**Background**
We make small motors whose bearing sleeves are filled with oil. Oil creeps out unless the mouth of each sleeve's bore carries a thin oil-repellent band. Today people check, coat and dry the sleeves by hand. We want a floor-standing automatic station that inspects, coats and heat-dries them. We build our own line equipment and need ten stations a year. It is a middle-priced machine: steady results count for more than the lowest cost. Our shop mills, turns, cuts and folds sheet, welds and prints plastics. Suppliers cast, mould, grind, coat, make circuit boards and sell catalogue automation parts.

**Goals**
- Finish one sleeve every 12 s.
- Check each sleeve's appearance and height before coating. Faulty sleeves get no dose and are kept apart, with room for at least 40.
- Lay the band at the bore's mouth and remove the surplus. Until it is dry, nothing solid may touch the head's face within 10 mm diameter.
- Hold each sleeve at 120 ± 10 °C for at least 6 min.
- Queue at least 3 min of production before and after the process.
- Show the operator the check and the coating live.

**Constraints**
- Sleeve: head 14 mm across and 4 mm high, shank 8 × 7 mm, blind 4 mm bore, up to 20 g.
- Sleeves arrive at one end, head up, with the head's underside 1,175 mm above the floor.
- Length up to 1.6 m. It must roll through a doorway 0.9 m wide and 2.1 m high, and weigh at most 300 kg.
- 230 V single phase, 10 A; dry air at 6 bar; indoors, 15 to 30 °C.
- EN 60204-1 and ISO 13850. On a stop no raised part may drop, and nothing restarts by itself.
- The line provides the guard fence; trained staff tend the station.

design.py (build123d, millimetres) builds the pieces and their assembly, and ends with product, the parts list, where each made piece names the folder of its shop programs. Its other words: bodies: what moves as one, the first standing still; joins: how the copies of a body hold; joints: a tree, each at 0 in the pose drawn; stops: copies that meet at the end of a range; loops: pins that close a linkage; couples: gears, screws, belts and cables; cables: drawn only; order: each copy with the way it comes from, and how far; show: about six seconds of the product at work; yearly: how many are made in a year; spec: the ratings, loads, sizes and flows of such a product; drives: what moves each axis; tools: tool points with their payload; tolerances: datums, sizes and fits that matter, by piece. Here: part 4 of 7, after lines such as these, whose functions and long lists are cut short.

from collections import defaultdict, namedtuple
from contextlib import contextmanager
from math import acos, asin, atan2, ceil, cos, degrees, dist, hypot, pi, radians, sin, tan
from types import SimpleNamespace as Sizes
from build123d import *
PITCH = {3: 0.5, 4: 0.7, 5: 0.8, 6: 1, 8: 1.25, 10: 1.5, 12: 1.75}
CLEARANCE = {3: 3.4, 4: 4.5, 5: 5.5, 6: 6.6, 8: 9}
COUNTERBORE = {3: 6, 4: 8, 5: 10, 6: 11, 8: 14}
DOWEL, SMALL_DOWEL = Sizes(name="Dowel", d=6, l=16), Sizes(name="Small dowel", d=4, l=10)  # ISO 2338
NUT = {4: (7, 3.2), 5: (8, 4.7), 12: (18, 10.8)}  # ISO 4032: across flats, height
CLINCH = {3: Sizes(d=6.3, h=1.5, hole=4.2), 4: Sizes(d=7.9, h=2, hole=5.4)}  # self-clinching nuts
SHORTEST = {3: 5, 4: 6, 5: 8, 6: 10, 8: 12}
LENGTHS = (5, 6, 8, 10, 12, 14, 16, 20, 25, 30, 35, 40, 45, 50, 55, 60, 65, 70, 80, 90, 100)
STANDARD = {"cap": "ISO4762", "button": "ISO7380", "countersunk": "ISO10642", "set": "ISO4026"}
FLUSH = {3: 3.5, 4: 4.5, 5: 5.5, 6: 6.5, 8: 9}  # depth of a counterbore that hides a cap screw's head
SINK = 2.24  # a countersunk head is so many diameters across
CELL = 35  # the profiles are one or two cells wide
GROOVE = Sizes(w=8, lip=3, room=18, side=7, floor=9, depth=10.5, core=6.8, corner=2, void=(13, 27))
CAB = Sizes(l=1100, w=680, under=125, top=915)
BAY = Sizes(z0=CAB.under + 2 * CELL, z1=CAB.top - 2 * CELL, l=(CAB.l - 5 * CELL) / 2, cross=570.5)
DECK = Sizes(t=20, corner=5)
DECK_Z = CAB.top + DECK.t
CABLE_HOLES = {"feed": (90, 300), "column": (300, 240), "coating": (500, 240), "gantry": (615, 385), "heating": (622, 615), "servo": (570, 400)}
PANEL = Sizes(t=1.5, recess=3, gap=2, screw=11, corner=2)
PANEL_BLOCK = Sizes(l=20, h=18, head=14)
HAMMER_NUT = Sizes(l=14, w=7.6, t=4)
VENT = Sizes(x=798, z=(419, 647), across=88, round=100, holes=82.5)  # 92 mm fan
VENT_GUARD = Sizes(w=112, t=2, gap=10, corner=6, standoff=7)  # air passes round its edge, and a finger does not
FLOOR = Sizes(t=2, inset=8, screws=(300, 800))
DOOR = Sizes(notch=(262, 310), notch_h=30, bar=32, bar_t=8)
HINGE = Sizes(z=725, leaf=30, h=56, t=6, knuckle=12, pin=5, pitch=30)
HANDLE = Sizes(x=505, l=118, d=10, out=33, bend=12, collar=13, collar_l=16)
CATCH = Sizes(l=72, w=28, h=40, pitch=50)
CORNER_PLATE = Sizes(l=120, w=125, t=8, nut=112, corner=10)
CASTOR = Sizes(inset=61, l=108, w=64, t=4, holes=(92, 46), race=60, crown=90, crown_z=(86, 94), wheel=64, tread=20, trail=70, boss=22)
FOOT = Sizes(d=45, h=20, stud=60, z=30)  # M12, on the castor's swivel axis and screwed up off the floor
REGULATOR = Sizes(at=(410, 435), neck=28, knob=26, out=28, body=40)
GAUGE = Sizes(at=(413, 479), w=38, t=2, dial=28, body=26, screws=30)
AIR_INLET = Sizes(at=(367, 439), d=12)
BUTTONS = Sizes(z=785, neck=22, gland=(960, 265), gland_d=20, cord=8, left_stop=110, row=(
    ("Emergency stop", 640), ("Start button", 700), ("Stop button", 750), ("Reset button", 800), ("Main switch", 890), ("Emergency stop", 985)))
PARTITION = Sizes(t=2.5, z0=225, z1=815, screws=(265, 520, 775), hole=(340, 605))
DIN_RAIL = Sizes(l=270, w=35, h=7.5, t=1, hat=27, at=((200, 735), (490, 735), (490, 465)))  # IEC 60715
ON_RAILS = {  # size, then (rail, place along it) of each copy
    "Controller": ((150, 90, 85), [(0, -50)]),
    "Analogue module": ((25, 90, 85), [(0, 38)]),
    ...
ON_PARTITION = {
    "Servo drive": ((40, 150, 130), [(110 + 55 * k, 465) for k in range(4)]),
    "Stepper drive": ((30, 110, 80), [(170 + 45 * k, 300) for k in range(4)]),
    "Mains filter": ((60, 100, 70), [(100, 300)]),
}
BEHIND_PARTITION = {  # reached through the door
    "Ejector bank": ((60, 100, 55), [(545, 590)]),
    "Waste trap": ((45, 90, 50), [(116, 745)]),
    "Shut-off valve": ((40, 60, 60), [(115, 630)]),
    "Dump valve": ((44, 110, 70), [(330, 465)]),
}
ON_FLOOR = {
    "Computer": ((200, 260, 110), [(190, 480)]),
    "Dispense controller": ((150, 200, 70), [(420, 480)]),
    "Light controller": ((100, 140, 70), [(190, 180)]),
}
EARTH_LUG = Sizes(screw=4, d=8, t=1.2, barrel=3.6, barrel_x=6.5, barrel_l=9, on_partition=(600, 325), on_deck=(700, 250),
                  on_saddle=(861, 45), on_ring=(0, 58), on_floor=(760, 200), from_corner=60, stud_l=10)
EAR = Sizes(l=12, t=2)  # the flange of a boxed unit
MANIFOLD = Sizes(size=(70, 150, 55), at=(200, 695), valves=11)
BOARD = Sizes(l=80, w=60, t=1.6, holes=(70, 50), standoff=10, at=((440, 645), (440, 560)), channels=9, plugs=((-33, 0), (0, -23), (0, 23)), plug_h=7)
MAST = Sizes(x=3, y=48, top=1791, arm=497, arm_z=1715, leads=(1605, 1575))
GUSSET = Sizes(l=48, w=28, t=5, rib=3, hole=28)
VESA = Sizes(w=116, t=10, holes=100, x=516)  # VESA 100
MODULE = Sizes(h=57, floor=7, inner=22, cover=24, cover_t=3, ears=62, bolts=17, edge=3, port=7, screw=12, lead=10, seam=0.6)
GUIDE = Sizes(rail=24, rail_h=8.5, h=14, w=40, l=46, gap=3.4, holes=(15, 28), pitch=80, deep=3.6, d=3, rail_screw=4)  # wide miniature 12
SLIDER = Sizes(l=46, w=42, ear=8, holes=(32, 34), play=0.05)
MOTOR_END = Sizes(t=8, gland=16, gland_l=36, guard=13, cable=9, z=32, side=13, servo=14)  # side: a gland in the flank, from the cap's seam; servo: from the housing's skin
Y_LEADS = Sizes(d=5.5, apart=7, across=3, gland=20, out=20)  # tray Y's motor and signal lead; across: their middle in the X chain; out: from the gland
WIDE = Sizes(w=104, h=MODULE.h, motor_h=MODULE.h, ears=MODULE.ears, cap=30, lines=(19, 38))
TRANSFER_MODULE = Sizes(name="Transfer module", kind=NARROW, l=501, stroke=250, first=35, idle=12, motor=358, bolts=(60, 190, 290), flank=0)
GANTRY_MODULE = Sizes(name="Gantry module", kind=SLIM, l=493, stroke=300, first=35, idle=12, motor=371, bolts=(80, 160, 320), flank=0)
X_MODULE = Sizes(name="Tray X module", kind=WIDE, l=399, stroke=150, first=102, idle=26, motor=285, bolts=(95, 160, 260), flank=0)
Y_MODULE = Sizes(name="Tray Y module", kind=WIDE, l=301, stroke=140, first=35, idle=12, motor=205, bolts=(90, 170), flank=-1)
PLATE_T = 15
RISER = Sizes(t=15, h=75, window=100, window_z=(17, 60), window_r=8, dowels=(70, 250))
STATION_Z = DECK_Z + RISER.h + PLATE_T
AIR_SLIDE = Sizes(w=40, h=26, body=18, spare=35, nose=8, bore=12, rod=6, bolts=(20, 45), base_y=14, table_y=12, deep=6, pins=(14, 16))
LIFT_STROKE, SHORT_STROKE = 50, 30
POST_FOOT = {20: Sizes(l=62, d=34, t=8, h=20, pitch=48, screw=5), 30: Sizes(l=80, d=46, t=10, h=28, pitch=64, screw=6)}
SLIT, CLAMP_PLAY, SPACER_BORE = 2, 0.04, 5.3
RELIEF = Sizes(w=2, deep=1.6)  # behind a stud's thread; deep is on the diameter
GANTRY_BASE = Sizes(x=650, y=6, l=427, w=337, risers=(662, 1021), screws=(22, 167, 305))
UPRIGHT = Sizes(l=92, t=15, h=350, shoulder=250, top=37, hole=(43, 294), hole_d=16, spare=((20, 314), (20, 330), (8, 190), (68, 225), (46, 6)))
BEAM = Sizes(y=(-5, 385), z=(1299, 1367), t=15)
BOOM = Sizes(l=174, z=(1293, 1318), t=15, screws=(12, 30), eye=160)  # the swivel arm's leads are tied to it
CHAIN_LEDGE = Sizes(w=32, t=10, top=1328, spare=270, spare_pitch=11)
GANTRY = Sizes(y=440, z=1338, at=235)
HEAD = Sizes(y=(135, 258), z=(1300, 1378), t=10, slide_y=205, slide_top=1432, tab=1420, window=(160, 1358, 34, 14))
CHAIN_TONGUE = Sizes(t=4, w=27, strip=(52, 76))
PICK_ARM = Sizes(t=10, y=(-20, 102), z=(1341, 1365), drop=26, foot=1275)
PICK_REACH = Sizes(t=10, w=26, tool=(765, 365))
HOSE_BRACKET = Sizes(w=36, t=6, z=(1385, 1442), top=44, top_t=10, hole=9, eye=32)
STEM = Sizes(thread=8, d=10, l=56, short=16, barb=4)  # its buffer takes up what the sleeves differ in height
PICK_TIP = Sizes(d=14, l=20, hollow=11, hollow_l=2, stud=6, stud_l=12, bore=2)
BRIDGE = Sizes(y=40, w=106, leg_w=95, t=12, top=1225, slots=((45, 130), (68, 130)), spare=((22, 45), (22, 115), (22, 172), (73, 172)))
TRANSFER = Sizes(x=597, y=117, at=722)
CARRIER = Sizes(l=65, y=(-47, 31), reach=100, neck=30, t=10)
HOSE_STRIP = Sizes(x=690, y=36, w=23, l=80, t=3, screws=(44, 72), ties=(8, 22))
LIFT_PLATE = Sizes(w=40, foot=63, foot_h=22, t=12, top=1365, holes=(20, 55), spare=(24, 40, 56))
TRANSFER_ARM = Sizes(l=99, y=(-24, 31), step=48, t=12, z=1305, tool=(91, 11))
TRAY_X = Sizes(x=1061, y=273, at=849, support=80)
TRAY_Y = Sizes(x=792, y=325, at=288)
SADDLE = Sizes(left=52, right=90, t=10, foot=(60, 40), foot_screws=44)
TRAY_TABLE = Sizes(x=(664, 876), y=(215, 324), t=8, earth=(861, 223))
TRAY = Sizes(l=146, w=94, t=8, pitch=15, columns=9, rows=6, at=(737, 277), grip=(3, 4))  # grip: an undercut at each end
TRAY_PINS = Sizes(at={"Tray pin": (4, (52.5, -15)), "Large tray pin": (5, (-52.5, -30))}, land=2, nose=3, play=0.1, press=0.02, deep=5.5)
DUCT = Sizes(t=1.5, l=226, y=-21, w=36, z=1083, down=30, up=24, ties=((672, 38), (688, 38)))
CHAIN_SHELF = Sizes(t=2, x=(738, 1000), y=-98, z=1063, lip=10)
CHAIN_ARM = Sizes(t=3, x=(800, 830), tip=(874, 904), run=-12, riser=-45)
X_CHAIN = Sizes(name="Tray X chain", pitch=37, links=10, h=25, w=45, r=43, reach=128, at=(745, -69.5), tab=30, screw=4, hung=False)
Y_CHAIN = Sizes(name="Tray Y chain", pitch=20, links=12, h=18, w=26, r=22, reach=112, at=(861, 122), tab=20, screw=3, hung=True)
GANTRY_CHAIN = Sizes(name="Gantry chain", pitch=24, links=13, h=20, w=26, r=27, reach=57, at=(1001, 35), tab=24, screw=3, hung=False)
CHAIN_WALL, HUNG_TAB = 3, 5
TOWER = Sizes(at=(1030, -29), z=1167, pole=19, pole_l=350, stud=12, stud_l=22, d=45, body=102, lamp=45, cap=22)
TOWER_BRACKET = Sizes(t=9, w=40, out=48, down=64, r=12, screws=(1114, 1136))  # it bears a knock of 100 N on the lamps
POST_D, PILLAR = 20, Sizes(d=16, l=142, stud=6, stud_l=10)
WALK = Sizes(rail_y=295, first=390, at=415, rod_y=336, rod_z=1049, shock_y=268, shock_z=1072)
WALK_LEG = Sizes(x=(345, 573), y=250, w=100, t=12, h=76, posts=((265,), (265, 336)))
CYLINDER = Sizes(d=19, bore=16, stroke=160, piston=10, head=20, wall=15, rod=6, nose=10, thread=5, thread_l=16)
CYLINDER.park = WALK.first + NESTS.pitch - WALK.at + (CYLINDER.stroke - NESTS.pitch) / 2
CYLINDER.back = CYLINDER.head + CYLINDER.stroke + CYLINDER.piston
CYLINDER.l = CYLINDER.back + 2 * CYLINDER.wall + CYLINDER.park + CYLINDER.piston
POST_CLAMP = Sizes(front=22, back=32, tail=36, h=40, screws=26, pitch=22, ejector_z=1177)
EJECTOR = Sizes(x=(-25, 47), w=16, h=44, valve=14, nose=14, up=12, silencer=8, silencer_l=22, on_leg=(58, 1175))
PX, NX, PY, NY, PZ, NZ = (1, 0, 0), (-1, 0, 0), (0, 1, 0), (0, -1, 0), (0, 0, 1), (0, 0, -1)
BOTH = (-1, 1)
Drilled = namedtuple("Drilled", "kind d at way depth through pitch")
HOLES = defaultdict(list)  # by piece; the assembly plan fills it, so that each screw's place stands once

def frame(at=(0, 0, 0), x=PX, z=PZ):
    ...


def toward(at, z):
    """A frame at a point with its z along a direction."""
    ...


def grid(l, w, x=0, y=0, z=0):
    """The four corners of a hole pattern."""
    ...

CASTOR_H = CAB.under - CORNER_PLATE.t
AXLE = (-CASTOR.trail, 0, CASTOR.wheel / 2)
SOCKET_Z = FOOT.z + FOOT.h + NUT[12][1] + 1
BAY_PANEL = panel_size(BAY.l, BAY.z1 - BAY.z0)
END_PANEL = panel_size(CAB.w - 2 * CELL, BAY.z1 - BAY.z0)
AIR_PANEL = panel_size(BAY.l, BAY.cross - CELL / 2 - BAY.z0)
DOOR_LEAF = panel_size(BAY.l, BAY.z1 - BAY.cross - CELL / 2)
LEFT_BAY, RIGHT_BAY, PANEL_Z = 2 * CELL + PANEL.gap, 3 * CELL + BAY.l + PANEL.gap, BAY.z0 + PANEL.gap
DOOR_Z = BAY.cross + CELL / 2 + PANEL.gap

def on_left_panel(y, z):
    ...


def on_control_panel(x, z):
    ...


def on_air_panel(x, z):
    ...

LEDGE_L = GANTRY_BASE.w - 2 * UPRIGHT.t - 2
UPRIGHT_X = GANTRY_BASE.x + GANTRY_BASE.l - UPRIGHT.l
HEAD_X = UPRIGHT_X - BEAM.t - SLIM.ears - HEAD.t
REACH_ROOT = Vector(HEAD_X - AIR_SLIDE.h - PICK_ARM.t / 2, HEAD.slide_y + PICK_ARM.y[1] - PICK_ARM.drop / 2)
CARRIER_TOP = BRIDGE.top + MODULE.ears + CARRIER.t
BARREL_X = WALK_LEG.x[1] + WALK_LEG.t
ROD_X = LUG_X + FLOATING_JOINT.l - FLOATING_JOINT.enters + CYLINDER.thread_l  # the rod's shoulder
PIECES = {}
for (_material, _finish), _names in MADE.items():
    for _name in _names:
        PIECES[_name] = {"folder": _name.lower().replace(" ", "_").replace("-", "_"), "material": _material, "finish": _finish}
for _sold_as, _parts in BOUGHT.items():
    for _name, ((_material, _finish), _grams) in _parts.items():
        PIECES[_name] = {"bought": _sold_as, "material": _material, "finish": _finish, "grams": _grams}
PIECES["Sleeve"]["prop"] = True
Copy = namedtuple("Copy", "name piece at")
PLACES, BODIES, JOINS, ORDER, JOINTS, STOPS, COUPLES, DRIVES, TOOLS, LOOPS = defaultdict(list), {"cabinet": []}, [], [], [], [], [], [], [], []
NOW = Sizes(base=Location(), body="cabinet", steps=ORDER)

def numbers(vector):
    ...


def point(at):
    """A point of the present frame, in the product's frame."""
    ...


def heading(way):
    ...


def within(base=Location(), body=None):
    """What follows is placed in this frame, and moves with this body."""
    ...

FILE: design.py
def step(names, way, travel, **how):
    moves = {"path": [numbers(heading(move)) for move in way]} if isinstance(way, list) else {"from": numbers(heading(way)), "travel": travel}
    NOW.steps.append({"put": names, **moves, **how})


@contextmanager
def group(name, way=PZ, travel=100):
    """What follows is built aside, and then goes in as one."""
    outer, NOW.steps = NOW.steps, []
    yield
    outer.append({"group": name, "steps": NOW.steps})
    NOW.steps = outer
    step([f"@{name}"], way, travel)


def lay(piece, at=(0, 0, 0), x=PX, z=PZ, body=None):
    PLACES[piece].append(NOW.base * (at if isinstance(at, Location) else frame(at, x, z)))
    copy = Copy(f"{piece}-{len(PLACES[piece])}", piece, PLACES[piece][-1])
    BODIES.setdefault(body or NOW.body, []).append(copy.name)
    return copy


def put(*copies, way=PZ, travel=60, **how):
    step([copy.name for copy in copies], way, travel, **how)
    return copies if len(copies) > 1 else copies[0]


def fit(piece, at=(0, 0, 0), x=PX, z=PZ, way=PZ, travel=60, body=None):
    return put(lay(piece, at, x, z, body), way=way, travel=travel)


def join(a, b, kind):
    JOINS.append([a.name, b.name, kind])


def thread(piece, d, pitch, start, end, male=True):
    """Lists a thread in the piece's own coordinates; a number stands for a place on its z axis."""
    ends = [numbers((0, 0, p) if isinstance(p, (int, float)) else p) for p in (start, end)]
    entry = {"male": male, "d": d, "pitch": pitch, "from": ends[0], "to": ends[1]}
    if entry not in PIECES[piece].setdefault("threads", []):
        PIECES[piece]["threads"].append(entry)


def drill(copy, kind, d, at, way, depth, through=False, pitch=None):
    """Notes a hole with its piece. Copies share their holes, so one of them may have a hole to spare."""
    start, tip = (Vector(numbers((copy.at.inverse() * Pos(point(p))).position)) for p in (at, Vector(at) + Vector(way) * 100))
    hole = Drilled(kind, d, start, Vector(numbers((tip - start).normalized())), round(depth, 3), through, pitch or PITCH.get(d))
    for k, other in enumerate(HOLES[copy.piece]):
        if other[:2] == hole[:2] and (other.at - hole.at).length < 0.01 and other.way.dot(hole.way) > 0.99:
            HOLES[copy.piece][k] = max(other, hole, key=lambda h: h.depth)
            return
    HOLES[copy.piece].append(hole)


def tap(copy, d, at, way, enters, wall=None, pitch=None):
    """A thread for a screw that enters so far; where the wall is thin it goes through."""
    pitch = pitch or PITCH[d]
    depth = ceil(2 * (enters + 1.5 * pitch)) / 2
    through = wall is not None and depth + 2 * pitch + 2 > wall
    drill(copy, "tap", d, at, way, wall if through else depth, through, pitch)


def screw_copy(head, d, length, at, way):
    piece = f"{head.capitalize()} screw M{d}x{length}"
    PIECES[piece] = {"bought": f"{STANDARD[head]} M{d}x{length}"}
    return lay(piece, toward(at, way))


def screws(d, points, way, into, *stack, head="cap", sunk=0, wall=None, most=None, least=None, deep=0):
    """Screws through a stack of (copy, thickness) into a thread. The points lie on the tapped face, and `way` points to the heads.

    sunk: depth of the counterbore; wall: thickness of the tapped piece; most, least: how far the screws may enter it;
    deep: how far the heads lie down in a channel. Screws that move with an axis, set screws and studs get thread locker.
    """
    way, thick = Vector(way), sum(t for _, t in stack)
    sunk = FLUSH[d] if sunk is True else sunk
    most = most or (100 if least else wall or 100)
    choice = [l for l in LENGTHS if l >= SHORTEST[d] and (least or 0) <= l - thick + sunk <= most + 0.01]
    length = min(choice, key=lambda l: abs(l - thick + sunk - (least or 1.7 * d)))
    copies = []
    for at in map(Vector, points):
        if into:
            tap(into, d, at, way, length - thick + sunk, wall)
        for copy, t in stack:
            at += way * t
            if copy:
                drill(copy, "drill", CLEARANCE[d], at, way, t, True)
        if sunk:
            drill(copy, "counterbore", COUNTERBORE[d], at, way, sunk)
        if head == "countersunk":
            drill(copy, "countersink", round(SINK * d + 0.1, 1), at, way, (round(SINK * d + 0.1, 1) - CLEARANCE[d]) / 2)
        copies.append(screw_copy(head, d, length, at - way * sunk, way))
    put(*copies, way=way, travel=length + sunk + deep + 5)


CLINCHING = {}  # by sheet: the steps in which its nuts are pressed in, before it is fitted


def fit_sheet(piece, at=(0, 0, 0), way=PZ, travel=60):
    with group(f"{piece.lower()} with nuts", way, travel):
        sheet = fit(piece, at)
        CLINCHING[sheet.name] = NOW.steps
    return sheet


def clinch_nuts(d, points, way, sheet, t):
    """In the back of a sheet that is t thick; the points lie on its front."""
    back, outer, NOW.steps = -Vector(way), NOW.steps, CLINCHING[sheet.name]
    nuts = [lay(f"Clinch nut M{d}", toward(Vector(at) + back * t, back)) for at in points]
    put(*nuts, way=back, travel=5)
    NOW.steps = outer
    for at, copy in zip(points, nuts):
        drill(sheet, "drill", CLINCH[d].hole, at, way, t, True)
        join(copy, sheet, "press")


def sheet_screws(d, points, way, sheet, t, *stack):
    clinch_nuts(d, points, way, sheet, t)
    screws(d, points, way, None, *stack, head="button", least=t + CLINCH[d].h)


def set_screw(d, length, tip, way, holder, wall):
    """Its tip bears on a round piece; wall is the holder's thickness over it."""
    drill(holder, "tap", d, Vector(tip) + Vector(way) * wall, way, wall + 1, True)
    put(screw_copy("set", d, length, Vector(tip) + Vector(way) * length, way), way=way, travel=wall + 5)


def clamp_screws(d, points, way, collar, post, near, far, sunk=0):
    """Screws across the slit of a collar. The points lie in the slit; near and far are the collar's faces from there."""
    half = Vector(way) * SLIT / 2
    screws(d, [Vector(p) - half for p in points], way, collar, (None, SLIT), (collar, near - SLIT / 2), wall=far - SLIT / 2, sunk=sunk)
    join(collar, post, "clamp")


def hammer_nuts(d, points, way, across):
    """The points lie on a profile's face. Each nut drops into the groove, and a quarter turn sets it across."""
    for at in points:
        nut_copy = lay(f"Hammer nut M{d}", Vector(at) - Vector(way) * GROOVE.lip, across, way)
        thread(nut_copy.piece, d, PITCH[d], 0, -HAMMER_NUT.t, male=False)
        put(nut_copy, way=way, travel=15, turn={"at": numbers(point(at)), "axis": numbers(heading(way)), "angle": 90})


def groove_screws(d, points, way, *stack, **how):
    screws(d, points, way, None, *stack, least=GROOVE.lip + HAMMER_NUT.t, most=GROOVE.depth - 0.5, **how)


def dowels(points, way, lower, upper, wall=None, pin=DOWEL):
    """Pins that are pressed into the lower piece and locate the upper one; m6 in H7, both drawn at the nominal size"""
    half = pin.l / 2
    for at in points:
        drill(lower, "ream", pin.d, at, way, wall or half + 1, wall is not None)
        if upper:
            drill(upper, "ream", pin.d, at, -Vector(way), half + 1)
    pins = [lay(pin.name, toward(Vector(at) - Vector(way) * half, way)) for at in points]
    put(*pins, way=way, travel=pin.l)
    for copy in pins:
        join(copy, lower, "press")


LUGS = {}  # by the copy that they earth


def earth_stud(host, at, way, wall=None, x=PX):
    """A lug under a screw of its own, on bare metal."""
    LUGS[host.name] = fit("Earth lug", at, x, way, way=way, travel=15)
    if host.name in CLINCHING:
        sheet_screws(EARTH_LUG.screw, [at], way, host, wall, (None, EARTH_LUG.t))
    else:
        screws(EARTH_LUG.screw, [at], way, host, (None, EARTH_LUG.t), head="button", wall=wall, least=6)


def screw_in(piece, at, way, host, d, enters, wall=None, pitch=None, x=None):
    """A piece with a stud of its own, which begins at its origin and points down its z axis."""
    tap(host, d, at, way, enters, wall, pitch)
    thread(piece, d, pitch or PITCH[d], 0, -enters)
    if "folder" in PIECES[piece] and "folder" in PIECES[host.piece]:
        PLANNED.add(host.piece)
    return fit(piece, frame(at, x, way) if x else toward(at, way), way=way, travel=enters + 10)


PLANNED = set()  # made pieces whose threads are listed before they are cut


def joint(name, kind, on, at, axis, span=None, **more):
    """A joint moves the body of its own name."""
    JOINTS.append({"name": name, "type": kind, "on": on, "moves": name, "at": numbers(point(at)), "axis": numbers(heading(axis)), **more})
    if span:
        JOINTS[-1]["range"] = list(span)


def stop(name, at, a, b):
    STOPS.append({"joint": name, "at": at, "between": [a.name, b.name]})


def drive(name, fixed, moving, rated, peak, speed, brake=False):
    DRIVES.append({"joint": name, "by": [fixed.name, moving.name], "rated": round(rated, 1), "peak": round(peak, 1), "speed": speed, "brake": brake})


def air_forces(cylinder, bar=5):
    """What it pulls with, and what it pushes with."""
    return [pi / 4 * (cylinder.bore**2 - d**2) * bar / 10 for d in (cylinder.rod, 0)]


# ======================================================================================== assembly plan: cabinet
HALF = CELL / 2
RAIL_SUNK = GROOVE.depth + 0.5  # a frame screw's head sits on the groove's floor
SIDES, ENDS = (HALF, CAB.w - HALF), (HALF, CAB.l - HALF)
MIDDLE = CAB.l / 2


def frame_screws(points, way, into, *stack, **how):
    """M8 screws into the core bores of a profile."""
    screws(8, points, way, into, *stack, least=16, **how)


def rails(z, x):
    """A ring of four rails, by their middle lines."""
    short = {end: lay("Short rail", (end, 0, z), x, PY) for end in ENDS}
    long = {side: lay("Long rail", (CELL, side, z), x, PX) for side in SIDES}
    put(*short.values())
    put(*long.values(), travel=100)
    return short, long


def cores(end):
    """The outer and the inner core of the posts at one end."""
    return end, end + (CELL if end < MIDDLE else -CELL)


def undercarriage(short, long, posts):
    c, p = CASTOR, CORNER_PLATE
    for (end, side), post in posts.items():
        left, front = end < MIDDLE, side < CAB.w / 2
        in_groove = [(end, p.nut if front else CAB.w - p.nut, CAB.under)]
        hammer_nuts(6, in_groove, NZ, PX)
        at = ((0 if left else CAB.l - p.l) + (0 if front else p.l), 0 if front else CAB.w, CAB.under - p.t / 2)
        corner = fit(f"{'Left' if left == front else 'Right'}-hand corner plate", at, PX if front else NX, way=NZ)
        for x, rail in zip(cores(end), (short[end], long[side])):
            frame_screws([(x, side, BAY.z0)], NZ, post, (rail, 2 * CELL), (corner, p.t), head="countersunk")
        groove_screws(6, in_groove, NZ, (corner, p.t), head="countersunk")
        with within(Pos(c.inset if left else CAB.l - c.inset, c.inset if front else CAB.w - c.inset, 0)):
            fork, _ = put(lay("Castor fork"), lay("Castor wheel", AXLE, PX, PY), way=NZ)  # it swivels and rolls, but has no joint here
            screws(6, grid(*c.holes, z=CASTOR_H), NZ, corner, (fork, c.t), wall=p.t, most=p.t - 1)
            tap(fork, 12, (0, 0, SOCKET_Z), NZ, FOOT.stud - NUT[12][1] - 1)
            with group(f"foot under {corner.name.lower()}", NZ, FOOT.stud):
                fit("Levelling foot", (0, 0, FOOT.z))
                fit("Nut M12", (0, 0, SOCKET_Z - NUT[12][1]))
    thread("Levelling foot", 12, PITCH[12], FOOT.h, FOOT.h + FOOT.stud)


def panel_frames():
    """Each panel: the frame at its lower left corner, inner face, with z outward; its size; and the profiles left and right of it."""
    skin = PANEL.recess + PANEL.t
    return [
        ("Air panel", frame((LEFT_BAY, skin, PANEL_Z), PX, NY), AIR_PANEL, ((0, 0), (1, 0))),
        ("Vent panel", frame((RIGHT_BAY, skin, PANEL_Z), PX, NY), BAY_PANEL, ((1, 0), (2, 0))),
        ("End panel", frame((CAB.l - skin, CELL + PANEL.gap, PANEL_Z), PY, PX), END_PANEL, ((2, 0), (2, 1))),
        ("Control panel", frame((CAB.l - LEFT_BAY, CAB.w - skin, PANEL_Z), NX, PY), BAY_PANEL, ((2, 1), (1, 1))),
        ("Rear panel", frame((CAB.l - RIGHT_BAY, CAB.w - skin, PANEL_Z), NX, PY), BAY_PANEL, ((1, 1), (0, 1))),
        ("Left panel", frame((skin, CAB.w - CELL - PANEL.gap, PANEL_Z), NY, NX), END_PANEL, ((0, 1), (0, 0))),
    ]


def panel_blocks(uprights, blocks, chosen):
    """The blocks slide down the grooves of the posts. chosen(piece, top) picks those that go in now."""
    inset, depth = PANEL.screw - PANEL.gap, PANEL.recess + PANEL.t - HALF
    for k, (piece, base, (w, h), beside) in enumerate(panel_frames()):
        for top in (False, True):
            if chosen(piece, top):
                y = h - inset if top else inset
                with within(base):
                    pair = lay("Panel block", (-PANEL.gap, y, depth), PX), lay("Panel block", (w + PANEL.gap, y, depth), NX)
                    put(*pair, way=PY, travel=BAY.z1 - PANEL_Z - y + PANEL_BLOCK.h)
                for copy, (i, j), x in zip(pair, beside, (inset, w - inset)):
                    join(copy, uprights[i][j], "clamp")  # by the block's own spring clip, which is not drawn
                    blocks[k].append((copy, (x, y, 0)))


def panel_mount(piece, at, d, pitch, nut_piece, nut_t, behind):
    """A device that goes in from outside and takes a nut behind the panel."""
    fit(piece, Vector(at) + Vector(0, 0, PANEL.t), travel=behind + 10)
    fit(nut_piece, at, z=NZ, way=NZ, travel=behind + 10)
    thread(piece, d, pitch, 0, -PANEL.t - nut_t - 2)
    thread(nut_piece, d, pitch, 0, nut_t, male=False)


def panel_earth(panel, at):
    """A stud that is pressed in from outside, with its lug on a bare spot inside."""
    with within(Pos(*at)):
        drill(panel, "drill", EARTH_LUG.screw, (0, 0, PANEL.t), PZ, PANEL.t, True)
        join(fit("Earth stud", (0, 0, PANEL.t), z=NZ, travel=15), panel, "press")
        LUGS[panel.name] = fit("Earth lug", z=NZ, way=NZ, travel=15)
        fit("Nut M4", (0, 0, -EARTH_LUG.t), z=NZ, way=NZ, travel=15)


def vent_guards(panel):
    g = VENT_GUARD
    for z in VENT.z:
        with within(Pos(VENT.x - RIGHT_BAY, z - PANEL_Z)):
            corners = grid(VENT.holes, VENT.holes, z=-g.gap)
            put(*(lay("Guard standoff", at) for at in corners), way=NZ, travel=15)
            screws(4, grid(VENT.holes, VENT.holes), PZ, None, (panel, PANEL.t), head="button", most=g.gap / 2)
            guard = fit("Vent guard", (0, 0, -g.gap - g.t), way=NZ, travel=15)
            screws(4, corners, NZ, None, (guard, g.t), head="button", most=g.gap / 2)
    thread("Guard standoff", 4, PITCH[4], 0, g.gap, male=False)


def left_stop(panel):
    panel_mount("Emergency stop", on_left_panel(BUTTONS.left_stop, BUTTONS.z), BUTTONS.neck, 1, "Button nut", 5, 60)


def air_devices(panel):
    at = Vector(on_air_panel(*REGULATOR.at))
    fit("Regulator", at, way=NZ, travel=40)
    fit("Regulator nut", at + Vector(0, 0, PANEL.t), travel=40)
    thread("Regulator", REGULATOR.neck, 1, 0, 8)
    thread("Regulator nut", REGULATOR.neck, 1, 0, 4, male=False)
    with within(Pos(on_air_panel(*GAUGE.at)) * Pos(0, 0, PANEL.t)):
        case, dial = put(lay("Gauge case"), lay("Gauge dial", (0, 0, GAUGE.t - 1)), travel=30)
        join(dial, case, "glue")  # the gauge is sold whole, with its hand and glass
        sheet_screws(3, grid(GAUGE.screws, GAUGE.screws), PZ, panel, PANEL.t, (case, GAUGE.t))
    panel_mount("Air inlet", on_air_panel(*AIR_INLET.at), AIR_INLET.d, 1, "Air inlet nut", 4, 22)


def control_devices(panel):
    for z in VENT.z:
        with within(frame(on_control_panel(VENT.x, z), PX, NZ)):
            fan, _ = put(lay("Fan frame"), lay("Fan impeller"))  # the impeller turns, but has no joint here
            screws(4, grid(VENT.holes, VENT.holes), NZ, fan, (panel, PANEL.t), head="button", least=8)
    for piece, x in BUTTONS.row:
        panel_mount(piece, on_control_panel(x, BUTTONS.z), BUTTONS.neck, 1, "Button nut", 5, 60)
    panel_mount("Mains gland", on_control_panel(*BUTTONS.gland), BUTTONS.gland_d, 1.5, "Gland nut", 5, 10)


def panels(blocks):
    devices = {"Air panel": air_devices, "Control panel": control_devices, "Vent panel": vent_guards, "Left panel": left_stop}
    for k, (piece, base, (w, _), _) in enumerate(panel_frames()):
        with within(base):
            with group(piece.lower()):
                panel = (fit_sheet if piece == "Air panel" else fit)(piece)
                panel_earth(panel, (w - EARTH_LUG.from_corner, EARTH_LUG.from_corner))
                if piece in devices:
                    devices[piece](panel)
            for copy, at in blocks[k]:
                screws(5, [at], PZ, copy, (panel, PANEL.t), head="button")


def boxed(piece, size, at, sheet, t):
    with within(Pos(at)):
        unit = fit(piece, travel=30)
        sheet_screws(4, [(0, side * (size[1] + EAR.l) / 2, 0) for side in BOTH], PZ, sheet, t, (unit, EAR.t))


def partition():
    """The sheet that carries the controls on its right face, and the valves and their two boards on its left."""
    p = PARTITION
    in_grooves = [(MIDDLE + HALF, y, z) for y in SIDES for z in p.screws]
    hammer_nuts(5, in_grooves, PX, PY)
    with within(frame((MIDDLE + HALF, 0, p.z0), PY, PX)), group("partition", [(0, 0, 70), (0, BAY.z1 - p.z0 + 10, 0)]):
        sheet = fit_sheet("Partition")
        with within(Pos(0, -p.z0, p.t)):
            put(lay("Partition grommet", p.hole), travel=10)
            earth_stud(sheet, (*EARTH_LUG.on_partition, 0), PZ, p.t)
            for k, (y, z) in enumerate(DIN_RAIL.at):
                rail = fit("DIN rail", (y, z, 0))
                sheet_screws(4, [(y + side * (DIN_RAIL.l / 2 - 20), z, 0) for side in BOTH], PZ, sheet, p.t, (rail, DIN_RAIL.t))
                side = 1 if k else -1
                units = sorted((side * along, piece, size[0]) for piece, (size, places) in ON_RAILS.items() for on, along in places if on == k)
                for along, piece, w in units:  # each snaps on from the front; here it slides on from the end
                    join(fit(piece, (y + side * along, z, 0), way=(side, 0, 0), travel=DIN_RAIL.l / 2 - along + w), rail, "clamp")
            for piece, (size, places) in ON_PARTITION.items():
                for at in places:
                    boxed(piece, size, at, sheet, p.t)
        for piece, (size, [(y, z)]) in {"Valve manifold": (MANIFOLD.size, [MANIFOLD.at]), **BEHIND_PARTITION}.items():
            with within(frame((y, z - p.z0, 0), NX, NZ)):
                boxed(piece, size, (0, 0, 0), sheet, p.t)
        for y, z in BOARD.at:
            with within(frame((y, z - p.z0, 0), NX, NZ)):
                clinch_nuts(3, grid(*BOARD.holes), PZ, sheet, p.t)
                standoffs = put(*(lay("Board standoff", at) for at in grid(*BOARD.holes)), travel=15)
                thread("Board standoff", 3, PITCH[3], 0, -5)
                fit("Valve board", (0, 0, BOARD.standoff), travel=20)
                for standoff, at in zip(standoffs, grid(*BOARD.holes, z=BOARD.standoff)):
                    screws(3, [at], PZ, standoff, (None, BOARD.t), head="button")
    groove_screws(5, in_grooves, PX, (sheet, p.t), head="button")


def door(hinge_post, top_rail):
    h, axis_x = HINGE, LEFT_BAY - PANEL.gap / 2
    in_rail = [(sum(DOOR.notch) / 2 + side * CATCH.pitch / 2, HALF, BAY.z1) for side in BOTH]
    hammer_nuts(5, in_rail, NZ, PY)
    catch = fit("Door catch", ((sum(DOOR.notch) - CATCH.l) / 2, PANEL.t, BAY.z1 - CATCH.h), way=NY)
    groove_screws(5, in_rail, NZ, (catch, CATCH.h), sunk=12)
    in_post = [(CELL + HALF, 0, h.z + side * h.pitch / 2) for side in BOTH]
    hammer_nuts(5, in_post, NY, PX)
    with group("door", NY), within(frame((LEFT_BAY, PANEL.t, DOOR_Z), PX, NY), "door"):
        leaf = fit("Door")
        panel_earth(leaf, (EARTH_LUG.from_corner, EARTH_LUG.from_corner))
        handle_x, knuckle = HANDLE.x - LEFT_BAY, (axis_x - LEFT_BAY, h.z - DOOR_Z, PANEL.t)
        bars = put(lay("Hinge bar", (0, 0, -DOOR.bar_t)), lay("Handle bar", (handle_x - DOOR.bar / 2, 0, -DOOR.bar_t)), way=NZ)
        inset = PANEL.screw - PANEL.gap
        for bar, x in zip(bars, (inset, handle_x + DOOR.bar / 2 - 7)):
            screws(4, [(x, y, 0) for y in (inset, DOOR_LEAF[1] - inset)], PZ, bar, (leaf, PANEL.t), head="button", wall=DOOR.bar_t)
        fixed, moving = put(lay("Hinge post leaf", knuckle, body="cabinet"), lay("Hinge door leaf", knuckle))
        on_bar = [(2 * axis_x - CELL - HALF - LEFT_BAY, knuckle[1] + side * h.pitch / 2, 0) for side in BOTH]
        screws(5, on_bar, PZ, bars[0], (leaf, PANEL.t), (moving, h.t), head="countersunk", wall=DOOR.bar_t, least=DOOR.bar_t)
        handle = fit("Handle", (handle_x, DOOR_LEAF[1] / 2, PANEL.t))
        screws(5, [(handle_x, DOOR_LEAF[1] / 2 + side * HANDLE.l / 2, PANEL.t) for side in BOTH], NZ, handle, (leaf, PANEL.t), (bars[1], DOOR.bar_t))
    groove_screws(5, in_post, NY, (fixed, h.t), head="countersunk")
    joint("door", "hinge", "cabinet", (axis_x, -h.t, h.z), NZ, (0, 180), holds_by="hand")  # shut, the catch's magnet holds the steel leaf
    stop("door", 0, leaf, catch)
    stop("door", 180, moving, fixed)


def cabinet():
    short, long = rails(CAB.under + CELL, NZ)
    posts = {(end, side): lay("Hinge post" if (end, side) == (HALF, HALF) else "Corner post", (sum(cores(end)) / 2, side, BAY.z0)) for end in ENDS for side in SIDES}
    dividers = [lay("Divider", (MIDDLE, side, BAY.z0)) for side in SIDES]
    put(*posts.values(), *dividers)
    undercarriage(short, long, posts)
    for side, divider in zip(SIDES, dividers):
        frame_screws([(MIDDLE, side, BAY.z0)], NZ, divider, (long[side], 2 * CELL), sunk=RAIL_SUNK)

    in_rails = [(x, side, BAY.z0) for x in FLOOR.screws for side in SIDES]
    hammer_nuts(5, in_rails, PZ, PY)
    floor = fit_sheet("Floor sheet", (0, 0, BAY.z0), travel=BAY.z1 - BAY.z0 + 10)
    groove_screws(5, in_rails, PZ, (floor, FLOOR.t), head="button")
    earth_stud(floor, (*EARTH_LUG.on_floor, BAY.z0 + FLOOR.t), PZ, FLOOR.t)
    for piece, (size, places) in ON_FLOOR.items():
        for at in places:
            boxed(piece, size, (*at, BAY.z0 + FLOOR.t), floor, FLOOR.t)

    uprights = [[posts[ENDS[0], side] for side in SIDES], dividers, [posts[ENDS[1], side] for side in SIDES]]
    blocks = defaultdict(list)
    panel_blocks(uprights, blocks, lambda piece, top: not top or piece == "Air panel")
    cross = fit("Cross rail", (2 * CELL, HALF, BAY.cross), PZ, PX, way=NY)
    frame_screws([(2 * CELL, HALF, BAY.cross)], NX, cross, (uprights[0][0], 2 * CELL), sunk=RAIL_SUNK)
    frame_screws([(MIDDLE - HALF, HALF, BAY.cross)], PX, cross, (dividers[0], CELL), sunk=RAIL_SUNK)
    partition()
    panel_blocks(uprights, blocks, lambda piece, top: top and piece != "Air panel")

    # Of each post's two cores, one takes a screw through the rail and the other one through the deck as well.
    short, long = rails(CAB.top - CELL, PZ)
    deck_screws = [((MIDDLE, side, BAY.z1), divider, long[side]) for side, divider in zip(SIDES, dividers)]
    for (end, side), post in posts.items():
        pairs = list(zip(cores(end), (short[end], long[side])))
        (deck_x, deck_rail), (x, rail) = pairs[::-1] if post.piece == "Hinge post" else pairs
        frame_screws([(x, side, BAY.z1)], PZ, post, (rail, 2 * CELL), sunk=RAIL_SUNK)
        deck_screws.append(((deck_x, side, BAY.z1), post, deck_rail))
    door(uprights[0][0], long[HALF])
    with group("deck"):
        deck = fit("Deck", (0, 0, CAB.top))
        put(*(lay("Deck grommet", (*at, DECK_Z)) for at in CABLE_HOLES.values()), travel=30)
        earth_stud(deck, (*EARTH_LUG.on_deck, CAB.top), NZ)
        mast = fit("Mast", (MAST.x + CELL, MAST.y + HALF, DECK_Z))
        frame_screws([(MAST.x + CELL + side * HALF, MAST.y + HALF, DECK_Z) for side in BOTH], NZ, mast, (deck, DECK.t), sunk=True)
    for at, post, rail in deck_screws:
        frame_screws([at], PZ, post, (rail, 2 * CELL), (deck, DECK.t), sunk=True)
    panels(blocks)
    return deck, mast


def gusset(corner, x, deck=None):
    """Between an upright profile and the deck, or a level profile."""
    with within(frame(corner, x)):
        on_wall, on_floor = [(0, 0, GUSSET.hole)], [(GUSSET.hole, 0, 0)]
        hammer_nuts(6, on_wall, PX, PY)
        if not deck:
            hammer_nuts(6, on_floor, PZ, PY)
        copy = fit("Gusset")
        groove_screws(6, on_wall, PX, (copy, GUSSET.t))
        if deck:
            screws(6, on_floor, PZ, deck, (copy, GUSSET.t))
        else:
            groove_screws(6, on_floor, PZ, (copy, GUSSET.t))


def monitors(deck, mast):
    edge, y = MAST.x + 2 * CELL, MAST.y + HALF
    arm = fit("Monitor arm", (edge, y, MAST.arm_z), PZ, PX, way=PX)
    frame_screws([(edge, y, MAST.arm_z + side * HALF) for side in BOTH], NX, arm, (mast, 2 * CELL), sunk=RAIL_SUNK)
    for x, across in ((MAST.x + CELL, PX), (VESA.x, PY)):
        with within(frame((x, MAST.y + CELL, MAST.arm_z), NX, PY)):
            hammer_nuts(6, grid(CELL, CELL), PZ, across)
            mount = fit("Monitor plate")
            groove_screws(6, grid(CELL, CELL), PZ, (mount, VESA.t), sunk=True)
            monitor = fit("Monitor", (0, 0, VESA.t))
            screws(4, grid(VESA.holes, VESA.holes, z=VESA.t), NZ, monitor, (mount, VESA.t), head="button")
    gusset((MAST.x + HALF, MAST.y, DECK_Z), NY, deck)
    gusset((edge, y, MAST.arm_z + CELL), PX)


# ======================================================================================== assembly plan: units that several stations share
SERVO_TORQUE, SERVO_PEAK = 0.32, 0.95  # N m
SCREW_FORCE = 2 * pi * 0.9 / MODULE.lead * 1000  # N for each N m


def linear_guide(rail_piece, block_piece, g, length, block_at, body, mount, t, sunk=True):
    """A rail about the origin, screwed from behind its mount, and its block."""
    rail, carriage = put(lay(rail_piece), lay(block_piece, (block_at, 0, 0), body=body))
    count = int((length - 20) // g.pitch) + 1
    rows = [side * g.rows / 2 for side in BOTH] if hasattr(g, "rows") else [0]
    points = [((k - (count - 1) / 2) * g.pitch, y, 0) for k in range(count) for y in rows]
    screws(g.rail_screw, points, NZ, rail, (mount, t), sunk=sunk, most=g.rail_h - 2)
    return carriage


def bearing(kind, at, z, body, way, travel=30):
    return put(lay(f"{kind} inner", toward(at, z), body=body), lay(f"{kind} outer", toward(at, z)), way=way, travel=travel)


def screw_module(name, m, slider_at, mount, mount_t, speed):
    """A ball screw module in the present frame. Its slider is the body `name`."""
    g = MOTOR_END
    with group(f"{name} module"):
        case, slider = put(lay(m.name), lay(m.name.replace("module", "slider"), (slider_at, 0, 0), body=name))
        if m.flank:
            screw_in("Twin gland", (m.l - m.kind.cap + g.side, m.flank * m.kind.w / 2, g.z), (0, m.flank, 0), case, Y_LEADS.gland, g.t - 1, g.t, 1.5)
        else:
            screw_in("Side gland" if m.kind is WIDE else "Motor gland", (m.l, 0, min(g.z, m.kind.motor_h / 2)), PX, case, g.gland, g.t - 1, g.t, 1.5)
    screws(4, [(x, side * MODULE.bolts, 0) for x in m.bolts for side in BOTH], PZ, mount, (case, MODULE.floor), sunk=True, wall=mount_t, deep=m.kind.h)
    span = [m.first + end - slider_at for end in (0, m.stroke)]
    joint(name, "slide", NOW.body, (slider_at, 0, m.kind.h / 2), PX, span)
    for end in span:
        stop(name, end, slider, case)
    drive(name, case, slider, SERVO_TORQUE * SCREW_FORCE, SERVO_PEAK * SCREW_FORCE, speed)
    return slider


def air_slide(name, stroke, base, mount, mount_t, speed, **more):
    """An air slide, drawn back; its table is the body `name`. The screws go in through holes in the table."""
    a, piece = AIR_SLIDE, "Lift" if stroke == LIFT_STROKE else "Short slide"
    with within(base):
        body, table = put(lay(f"{piece} body"), lay(f"{piece} table", body=name), travel=30)
        points = [(x, side * a.base_y, 0) for x in a.bolts for side in BOTH]
        screws(3, points, PZ, mount, (body, a.body), sunk=True, wall=mount_t)
        for x, y, _ in points:
            drill(table, "drill", COUNTERBORE[3], (x, y, a.h), PZ, a.h - a.body, True)
        joint(name, "slide", NOW.body, (stroke, 0, a.body), PX, (0, stroke), **more)
    stop(name, 0, table, body)
    stop(name, stroke, table, body)
    drive(name, body, table, *air_forces(a), speed, brake=True)  # the end lock holds it drawn back without air
    return table


def table_screws(table, at, across, way, copy, t, **how):
    """Two screws side by side into an air slide's table."""
    points = [Vector(at) + Vector(across) * side * AIR_SLIDE.table_y for side in BOTH]
    screws(4, points, way, table, (copy, t), most=AIR_SLIDE.deep, **how)


def vacuum_tool(arm, at, t, piece, length):
    """A stem in an arm that is t thick, and the tip that sucks up a sleeve."""
    drill(arm, "tap", STEM.thread, Vector(at) + Vector(0, 0, t), PZ, t, True)
    stem = fit(piece, at, way=NZ, travel=t + 15)  # it is sprung inside, and drawn at full length
    thread(piece, STEM.thread, PITCH[STEM.thread], 0, t)
    end = Vector(at) - Vector(0, 0, length)
    tap(stem, PICK_TIP.stud, end, NZ, PICK_TIP.stud_l)
    thread("Pick tip", PICK_TIP.stud, PITCH[PICK_TIP.stud], RELIEF.w, PICK_TIP.stud_l)
    tip = fit("Pick tip", end, way=NZ, travel=15)
    TOOLS.append({"on": tip.name, "at": numbers(point(end - Vector(0, 0, PICK_TIP.l))), "payload_kg": 0.02})


def post(piece, at, x, mount, mount_t, d=POST_D):
    """A round post in a clamping foot."""
    f = POST_FOOT[d]
    with within(frame(at, x)):
        foot = fit("Post foot" if d == POST_D else "Tall post foot")
        screws(f.screw, [(side * f.pitch / 2, 0, 0) for side in BOTH], PZ, mount, (foot, f.t), wall=mount_t)
        copy = fit(piece)
        clamp_screws(f.screw - 1, [(0, f.d / 2 + 3, (f.t + 1 + f.h) / 2)], PX, foot, copy, 7, 7)
    return copy


def halve(too_short, low, high):
    for _ in range(24):
        middle = (low + high) / 2
        low, high = (middle, high) if too_short(middle) else (low, middle)
    return middle


def chain_pins(c, travel=0):
    """A chain's pins as (x, z) from the first one: along the lower run, round the loop and back along the upper run."""
    def walk(lower):
        def on_path(s):
            turn = min(max(s - lower, 0) / c.r, pi)
            return min(s, lower) + c.r * sin(turn) - max(s - lower - pi * c.r, 0), c.r * (1 - cos(turn))

        pins, s = [(0, 0)], 0
        for _ in range(c.links):
            s = halve(lambda further: dist(on_path(further), pins[-1]) < c.pitch, s + c.pitch - 1, s + 1.1 * c.pitch)
            pins.append(on_path(s))
        return pins

    return walk(halve(lambda lower: walk(lower)[-1][0] < c.reach + travel, 0, c.links * c.pitch))


def chain_bends(c, travel=0):
    """The angle at each link's first pin."""
    pins = chain_pins(c, travel)
    slopes = [degrees(atan2(abs(z1 - z0), x1 - x0)) for (x0, z0), (x1, z1) in zip(pins, pins[1:])]
    return [round(after - before, 3) for before, after in zip([0] + slopes, slopes)]


def chain_screws(c):
    return [Vector(-c.tab / 2 - 4, side * (c.w // 4), -c.h / 2) for side in BOTH]


def tab_screws(c, end, host, t):
    if host.name in CLINCHING:
        sheet_screws(c.screw, chain_screws(c), PZ, host, t, (end, CHAIN_WALL))
    else:
        screws(c.screw, chain_screws(c), PZ, host, (end, CHAIN_WALL), head="button", wall=t, least=min(t, 1.5 * c.screw))


def chain_anchor(c, z, x, way, fixed, t):
    """The fixed end of a cable chain whose loop lies toward x, on a piece that is t thick."""
    c.base, c.on = frame((*c.at, z), x) * Pos(c.tab, 0, c.h / 2), NOW.body
    with within(c.base):
        anchor = fit(f"{c.name} anchor", way=way)
        tab_screws(c, anchor, fixed, t)


def chain(c, way, moving, axis):
    """Its shoe and links. moving: the piece that carries the shoe, and its thickness; axis: the joint that the chain follows."""
    c.axis, c.bends, pins, tab = axis, chain_bends(c), chain_pins(c), chain_screws(c)
    with within(c.base):
        with within(Pos(c.reach, 0, 2 * c.r), axis):
            shoe = fit(f"{c.name} shoe", way=way)
            if c.hung:
                screws(c.screw, [at + Vector(0, 0, c.h) for at in tab], PZ, shoe, moving, head="countersunk", wall=HUNG_TAB)
            else:
                tab_screws(c, shoe, *moving)
        before, most = NOW.body, ceil(2 * degrees(asin(c.pitch / 2 / c.r)))
        for k, ((x0, z0), (x1, z1)) in enumerate(zip(pins, pins[1:])):
            name = f"{c.name.lower()} {k + 1}"
            link = lay(f"{c.name} link", Pos(x0, 0, z0) * Rot(0, -degrees(atan2(z1 - z0, x1 - x0)), 0), body=name)
            NOW.steps.append({"put": [link.name], "in_place": "opened"})  # sold linked up; its cheeks spring over the studs
            joint(name, "hinge", before, (x0, 0, z0), NY, (0 - c.bends[k], round(most - c.bends[k], 3)), limp=True)
            before = name
        LOOPS.append({"between": [before, axis], "at": numbers(point((x1, 0, z1))), "axis": numbers(heading(PY))})


def riser_dowels(base, k, z):
    return [(base.risers[k] + RISER.t / 2, base.y + y, z) for y in RISER.dowels]


def risers(base, deck):
    """They stand on dowels in the deck, and carry dowels for the station's plate. The holes are reamed through deck and plate into the risers once these are aligned."""
    pair = [lay("Riser", (x, base.y, DECK_Z)) for x in base.risers]
    for k, riser in enumerate(pair):
        dowels(riser_dowels(base, k, DECK_Z), PZ, deck, riser, DECK.t)
        put(riser)
        dowels(riser_dowels(base, k, DECK_Z + RISER.h), PZ, riser, None)
    return pair


def riser_screws(base, copy, pair, deck, rows):
    for k, (x, riser) in enumerate(zip(base.risers, pair)):
        for at in riser_dowels(base, k, DECK_Z + RISER.h):
            drill(copy, "ream", DOWEL.d, Vector(at) + Vector(0, 0, PLATE_T), PZ, PLATE_T, True)
        screws(6, [(x + RISER.t / 2, base.y + y, DECK_Z) for y in rows], PZ, deck, (riser, RISER.h), (copy, PLATE_T), sunk=10)


def ejector(at, mount, wall):
    e = EJECTOR
    with within(frame(at, NY, NX)):
        copy, nozzle = put(lay("Ejector"), lay("Ejector valve"), travel=30)
        screws(5, [(0, side * POST_CLAMP.pitch / 2, 0) for side in BOTH], PZ, mount, (copy, e.w), head="button", wall=wall)
        port = (e.x[1] + e.nose, e.up, e.w / 2)
        tap(nozzle, 6, port, PX, 6)
        thread("Silencer", 6, PITCH[6], 0, 6)
        fit("Silencer", Vector(port) - Vector(6, 0, 0), PY, PX, way=PX, travel=15)

# ======================================================================================== assembly plan: gantry, transfer and tray table
def tray_table(base, support):
    with within(frame((TRAY_X.x, TRAY_X.y, STATION_Z), NX)):
        slider = screw_module("tray x", X_MODULE, TRAY_X.x - TRAY_X.at, base, PLATE_T, 400)
    low, (l, w) = STATION_Z + MODULE.ears, SADDLE.foot
    top = low + SADDLE.t
    with within(body="tray x"):
        foot, high = fit("Saddle foot", (TRAY_X.at - l / 2, TRAY_X.support - w / 2, STATION_Z + GUIDE.h)), MODULE.ears - GUIDE.h
        screws(GUIDE.d, grid(*GUIDE.holes, TRAY_X.at, TRAY_X.support, STATION_Z + GUIDE.h), PZ, support, (foot, high), sunk=high - 26.5, most=GUIDE.deep)
        with group("saddle"):
            saddle = fit("Saddle", (TRAY_Y.x - SADDLE.left, TRAY_Y.y - Y_MODULE.l, low))
            earth_stud(saddle, (*EARTH_LUG.on_saddle, top), PZ, SADDLE.t, PY)
            arm = fit_sheet("Chain arm", (CHAIN_ARM.x[0], 0, low), way=NZ)
            screws(4, [(sum(CHAIN_ARM.x) / 2 + side * 8, 38, low) for side in BOTH], NZ, saddle, (arm, CHAIN_ARM.t), head="button", wall=SADDLE.t)
        screws(4, grid(*SLIDER.holes, TRAY_X.at, TRAY_X.y, low), PZ, slider, (saddle, SADDLE.t), sunk=True)
        screws(4, [(TRAY_X.at + side * SADDLE.foot_screws / 2, TRAY_X.support, low) for side in BOTH], PZ, foot, (saddle, SADDLE.t), sunk=True)
        with within(frame((TRAY_Y.x, TRAY_Y.y, top), NY)):
            slider = screw_module("tray y", Y_MODULE, TRAY_Y.y - TRAY_Y.at, saddle, SADDLE.t, 400)
    with within(body="tray y"):
        t, z = TRAY_TABLE, top + MODULE.ears
        with group("tray table"):
            table = fit("Tray table", (t.x[0], t.y[0], z))
            earth_stud(table, (*t.earth, z), NZ, t.t, PY)
        screws(4, grid(*SLIDER.holes[::-1], TRAY_Y.x, TRAY_Y.at, z), PZ, slider, (table, t.t), head="countersunk")
    with within(body="tray x"):
        chain_anchor(Y_CHAIN, top, PY, NY, saddle, SADDLE.t)
        chain(Y_CHAIN, NY, (table, t.t), "tray y")
    with within(Pos(*TRAY.at, z), "tray y"):
        tray = lay("Tray", (0, 0, t.t))
        for piece, (d, at) in TRAY_PINS.at.items():
            drill(table, "ream", d, (*at, t.t), PZ, t.t, True)
            drill(tray, "drill", d + TRAY_PINS.play, (*at, t.t), NZ, TRAY_PINS.deep)
            join(fit(piece, at, travel=20), table, "press")
        put(tray, travel=15)
        join(tray, table, "rests")
        TOOLS.append({"on": tray.name, "at": numbers(point((0, 0, t.t + TRAY.t))), "payload_kg": 2})

    s = CHAIN_SHELF
    shelf = fit_sheet("Chain shelf", (s.x[0], GANTRY_BASE.y, STATION_Z), way=NY)
    screws(4, [(x, GANTRY_BASE.y, STATION_Z - PLATE_T / 2) for x in (s.x[0] + 20, sum(s.x) / 2, s.x[1] - 20)], NY, base, (shelf, s.t), head="button")
    chain_anchor(X_CHAIN, s.z, PX, PZ, shelf, s.t)
    chain(X_CHAIN, PZ, (arm, CHAIN_ARM.t), "tray x")


def transfer(legs, leg_rows):
    b, under = BRIDGE, BRIDGE.top - BRIDGE.t
    bridge = fit("Bridge plate", (GANTRY_BASE.x, b.y, under))
    for leg in legs:
        screws(4, [(leg.at.position.X + b.t / 2, y, under) for y in leg_rows], PZ, leg, (bridge, b.t), sunk=True)
    with within(Pos(TRANSFER.x, TRANSFER.y, b.top)):
        slider = screw_module("transfer", TRANSFER_MODULE, TRANSFER.at - TRANSFER.x, bridge, b.t, 300)
    p, a, low = LIFT_PLATE, TRANSFER_ARM, CARRIER_TOP - CARRIER.t
    x, y = TRANSFER.at - CARRIER.reach, TRANSFER.y + CARRIER.y[1]
    with within(body="transfer"):
        with group("transfer carrier"):
            carrier, upright = fit("Transfer carrier", (TRANSFER.at, TRANSFER.y, low)), fit("Lift plate", (x, y, CARRIER_TOP))
            screws(4, [(x + along, y - p.t / 2, CARRIER_TOP) for along in p.holes], NZ, upright, (carrier, CARRIER.t), sunk=True)
        screws(4, grid(*SLIDER.holes, TRANSFER.at, TRANSFER.y, low), PZ, slider, (carrier, CARRIER.t), sunk=True)
        h = HOSE_STRIP
        hose_strip = fit("Hose strip", (h.x, h.y, CARRIER_TOP))
        screws(4, [(h.x + h.w / 3, h.y + along, CARRIER_TOP) for along in h.screws], PZ, carrier, (hose_strip, h.t), head="button", wall=CARRIER.t)
        table = air_slide("transfer lift", LIFT_STROKE, frame((x + p.w / 2, y, p.top), NZ, PY), upright, p.t, 200)
    with within(Pos(x, y + AIR_SLIDE.h, a.z), "transfer lift"):
        with group("transfer arm"):
            arm = fit("Transfer arm")
            vacuum_tool(arm, (*a.tool, 0), a.t, "Buffer stem", STEM.l)
        table_screws(table, (p.w / 2, 0, a.t / 2), PX, PY, arm, a.y[1], sunk=7)


def gantry(uprights):
    face, ledge_z = UPRIGHT_X - BEAM.t, CHAIN_LEDGE.top - CHAIN_LEDGE.t
    beam = fit("Gantry beam", (face, BEAM.y[0], BEAM.z[0]), way=NX, travel=20)
    for upright in uprights:
        points = [(UPRIGHT_X, upright.at.position.Y + UPRIGHT.t / 2, z) for z in (BEAM.z[0] + 14, BEAM.z[1] - 14)]
        screws(6, points, NX, upright, (beam, BEAM.t), sunk=True)
    ledge = fit("Chain ledge", (UPRIGHT_X, GANTRY_BASE.y + UPRIGHT.t + 1, ledge_z), travel=100)
    middle = ledge.at.position.Y + LEDGE_L / 2
    screws(4, [(UPRIGHT_X, middle + k * (LEDGE_L / 2 - 30), ledge_z + CHAIN_LEDGE.t / 2) for k in (-1, 0, 1)], NX, ledge, (beam, BEAM.t), sunk=True)
    start = GANTRY_BASE.y + GANTRY_BASE.w + 1
    boom = fit("Lead boom", (UPRIGHT_X, start, BOOM.z[0]), way=PX, travel=20)
    screws(5, [(UPRIGHT_X, start + y, (BEAM.z[0] + BOOM.z[1]) / 2) for y in BOOM.screws], NX, boom, (beam, BEAM.t), sunk=True, wall=BOOM.t)
    chain_anchor(GANTRY_CHAIN, CHAIN_LEDGE.top, PY, NY, ledge, CHAIN_LEDGE.t)
    with within(frame((face, GANTRY.y, GANTRY.z), NY, NX)):
        slider = screw_module("gantry", GANTRY_MODULE, GANTRY.y - GANTRY.at, beam, BEAM.t, 500)
    edge = HEAD.y[0]
    with within(body="gantry"):
        head = fit("Head plate", (HEAD_X, edge, HEAD.z[0]), way=NX, travel=20)
        screws(4, [(HEAD_X + HEAD.t, y, z) for y, z, _ in grid(*SLIDER.holes, GANTRY.at, GANTRY.z)], NX, slider, (head, HEAD.t), sunk=True)
        tongue = fit("Chain tongue", (HEAD_X, edge, HEAD.z[1]))
        screws(4, [(HEAD_X + HEAD.t / 2, edge + y, HEAD.z[1]) for y in (7, CHAIN_TONGUE.w - 7)], PZ, head, (tongue, CHAIN_TONGUE.t), head="button", most=8)
        table = air_slide("pick lift", LIFT_STROKE, frame((HEAD_X, HEAD.slide_y, HEAD.slide_top), NZ, NX), head, HEAD.t, 200)
    a, b, r = PICK_ARM, HOSE_BRACKET, PICK_REACH
    with within(body="pick lift"):
        with group("pick arm", NX, 30):
            reach = fit("Pick reach", REACH_ROOT + Vector(0, 0, a.foot - r.t), Vector(r.tool) - REACH_ROOT)
            arm = fit("Pick arm", (HEAD_X - AIR_SLIDE.h, HEAD.slide_y, a.foot))
            screws(4, [REACH_ROOT + Vector(0, side * a.drop / 4, a.foot) for side in BOTH], NZ, arm, (reach, r.t), sunk=True)
            vacuum_tool(reach, (*r.tool, a.foot - r.t), r.t, "Short stem", STEM.short)
        with within(Pos(HEAD_X - AIR_SLIDE.h, HEAD.slide_y, 0)):
            table_screws(table, (0, 0, sum(a.z) / 2), PY, NX, arm, a.t, sunk=True)
            bracket = fit("Hose bracket", (0, 0, b.z[0]), way=NX, travel=30)
            table_screws(table, (0, 0, b.z[0] + 10), PY, NX, bracket, b.t)
            drill(bracket, "drill", b.hole, (-b.eye, 0, b.z[1]), PZ, b.top_t, True)
            fit("Hose bush", (-b.eye, 0, b.z[1]), travel=20)
    chain(GANTRY_CHAIN, NY, (tongue, CHAIN_TONGUE.t), "gantry")


def signal_tower(upright):
    t, b = TOWER, TOWER_BRACKET
    with group("signal tower", NY):
        bracket = fit("Tower bracket", (t.at[0], GANTRY_BASE.y, t.z))
        drill(bracket, "drill", t.stud + 0.5, (*t.at, t.z), PZ, b.t, True)
        lamps = t.pole_l + t.body
        stack = (("Tower pole", 0), ("Tower base", t.pole_l), ("Green lamp", lamps), ("Yellow lamp", lamps + t.lamp),
                 ("Red lamp", lamps + 2 * t.lamp), ("Tower cap", lamps + 3 * t.lamp))
        put(*(lay(piece, (*t.at, t.z + z)) for piece, z in stack))
        thread("Tower pole", t.stud, PITCH[t.stud], 0, -t.stud_l)
        fit("Nut M12", (*t.at, t.z - b.t), z=NZ, way=NZ)
    screws(6, [(t.at[0], GANTRY_BASE.y, z) for z in b.screws], NY, upright, (bracket, b.t), head="button", wall=UPRIGHT.t)


def handling_station(deck):
    g, u, b = GANTRY_BASE, UPRIGHT, BRIDGE
    pair, leg_rows = risers(g, deck), (b.y + 15, b.y + b.leg_w - 15)
    with group("handling station", [(0, 0, 20), (0, -100, 0), (0, 0, 100)]):
        base = fit("Gantry base", (g.x, g.y, STATION_Z - PLATE_T))
        stroke_middle = TRAY_X.x - X_MODULE.first - X_MODULE.stroke / 2
        with within(Pos(stroke_middle, TRAY_X.support, STATION_Z)):
            support = linear_guide("Support rail", "Guide block", GUIDE, X_MODULE.stroke + GUIDE.l, TRAY_X.at - stroke_middle, "tray x", base, PLATE_T)
        uprights, legs = [], []
        for y in (g.y, g.y + g.w - u.t):
            uprights.append(lay("Upright", (UPRIGHT_X, y, STATION_Z)))
            dowels([(UPRIGHT_X + x, y + u.t / 2, STATION_Z) for x in (30, u.l - 30)], PZ, base, uprights[-1], PLATE_T)  # reamed through the base once it is aligned
            put(uprights[-1])
            screws(6, [(UPRIGHT_X + x, y + u.t / 2, STATION_Z) for x in (13, u.l - 13)], NZ, uprights[-1], (base, PLATE_T))
        for x in (g.x, g.x + g.l - b.t):
            legs.append(fit("Bridge leg", (x, b.y, STATION_Z)))
            screws(5, [(x + b.t / 2, y, STATION_Z) for y in leg_rows], NZ, legs[-1], (base, PLATE_T))
    riser_screws(g, base, pair, deck, g.screws)
    duct = fit("Cable duct", (g.x + b.t, DUCT.y, DUCT.z), PY, way=PX, travel=20)
    screws(4, [(g.x + b.t, y, DUCT.z + DUCT.up - 9) for y in leg_rows], PX, legs[0], (duct, DUCT.t), head="button", wall=b.t)
    for at in DUCT.ties:
        drill(duct, "drill", CLEARANCE[4], (*at, DUCT.z), PZ, DUCT.t, True)
    ejector((g.x, *EJECTOR.on_leg), legs[0], b.t)
    signal_tower(uprights[0])
    coating_station(deck)  # now, while its cylinder can pass and its clamp screws can be reached
    tray_table(base, support)
    transfer(legs, leg_rows)
    gantry(uprights)


# ======================================================================================== assembly plan: walking beam, spindle, nozzles and cameras
def on_rod_axis(x):
    return frame((x, WALK.rod_y, WALK.rod_z), PY, NX)


def beam_cylinder(leg):
    """It hangs by its nose in the right leg, and reaches out behind the tray's X module."""
    c, t, right = CYLINDER, WALK_LEG.t, WALK_LEG.x[1]
    drill(leg, "drill", c.nose + 0.5, (BARREL_X, WALK.rod_y, WALK.rod_z), PX, t, True)
    barrel, piston = lay("Cylinder barrel", on_rod_axis(BARREL_X)), lay("Cylinder rod", on_rod_axis(ROD_X), body="walking beam")
    pusher = lay("Park piston", on_rod_axis(BARREL_X), body="beam park")
    put(barrel, piston, pusher, way=PX, travel=BARREL_X - ROD_X + 30)
    fit("Nose nut", on_rod_axis(right), way=NX, travel=right - ROD_X + 25)
    thread("Cylinder barrel", c.nose, 1, 0, t + 6)
    thread("Nose nut", c.nose, 1, 0, 5, male=False)
    thread("Cylinder rod", c.thread, PITCH[c.thread], 0, c.thread_l)
    return barrel, piston, pusher
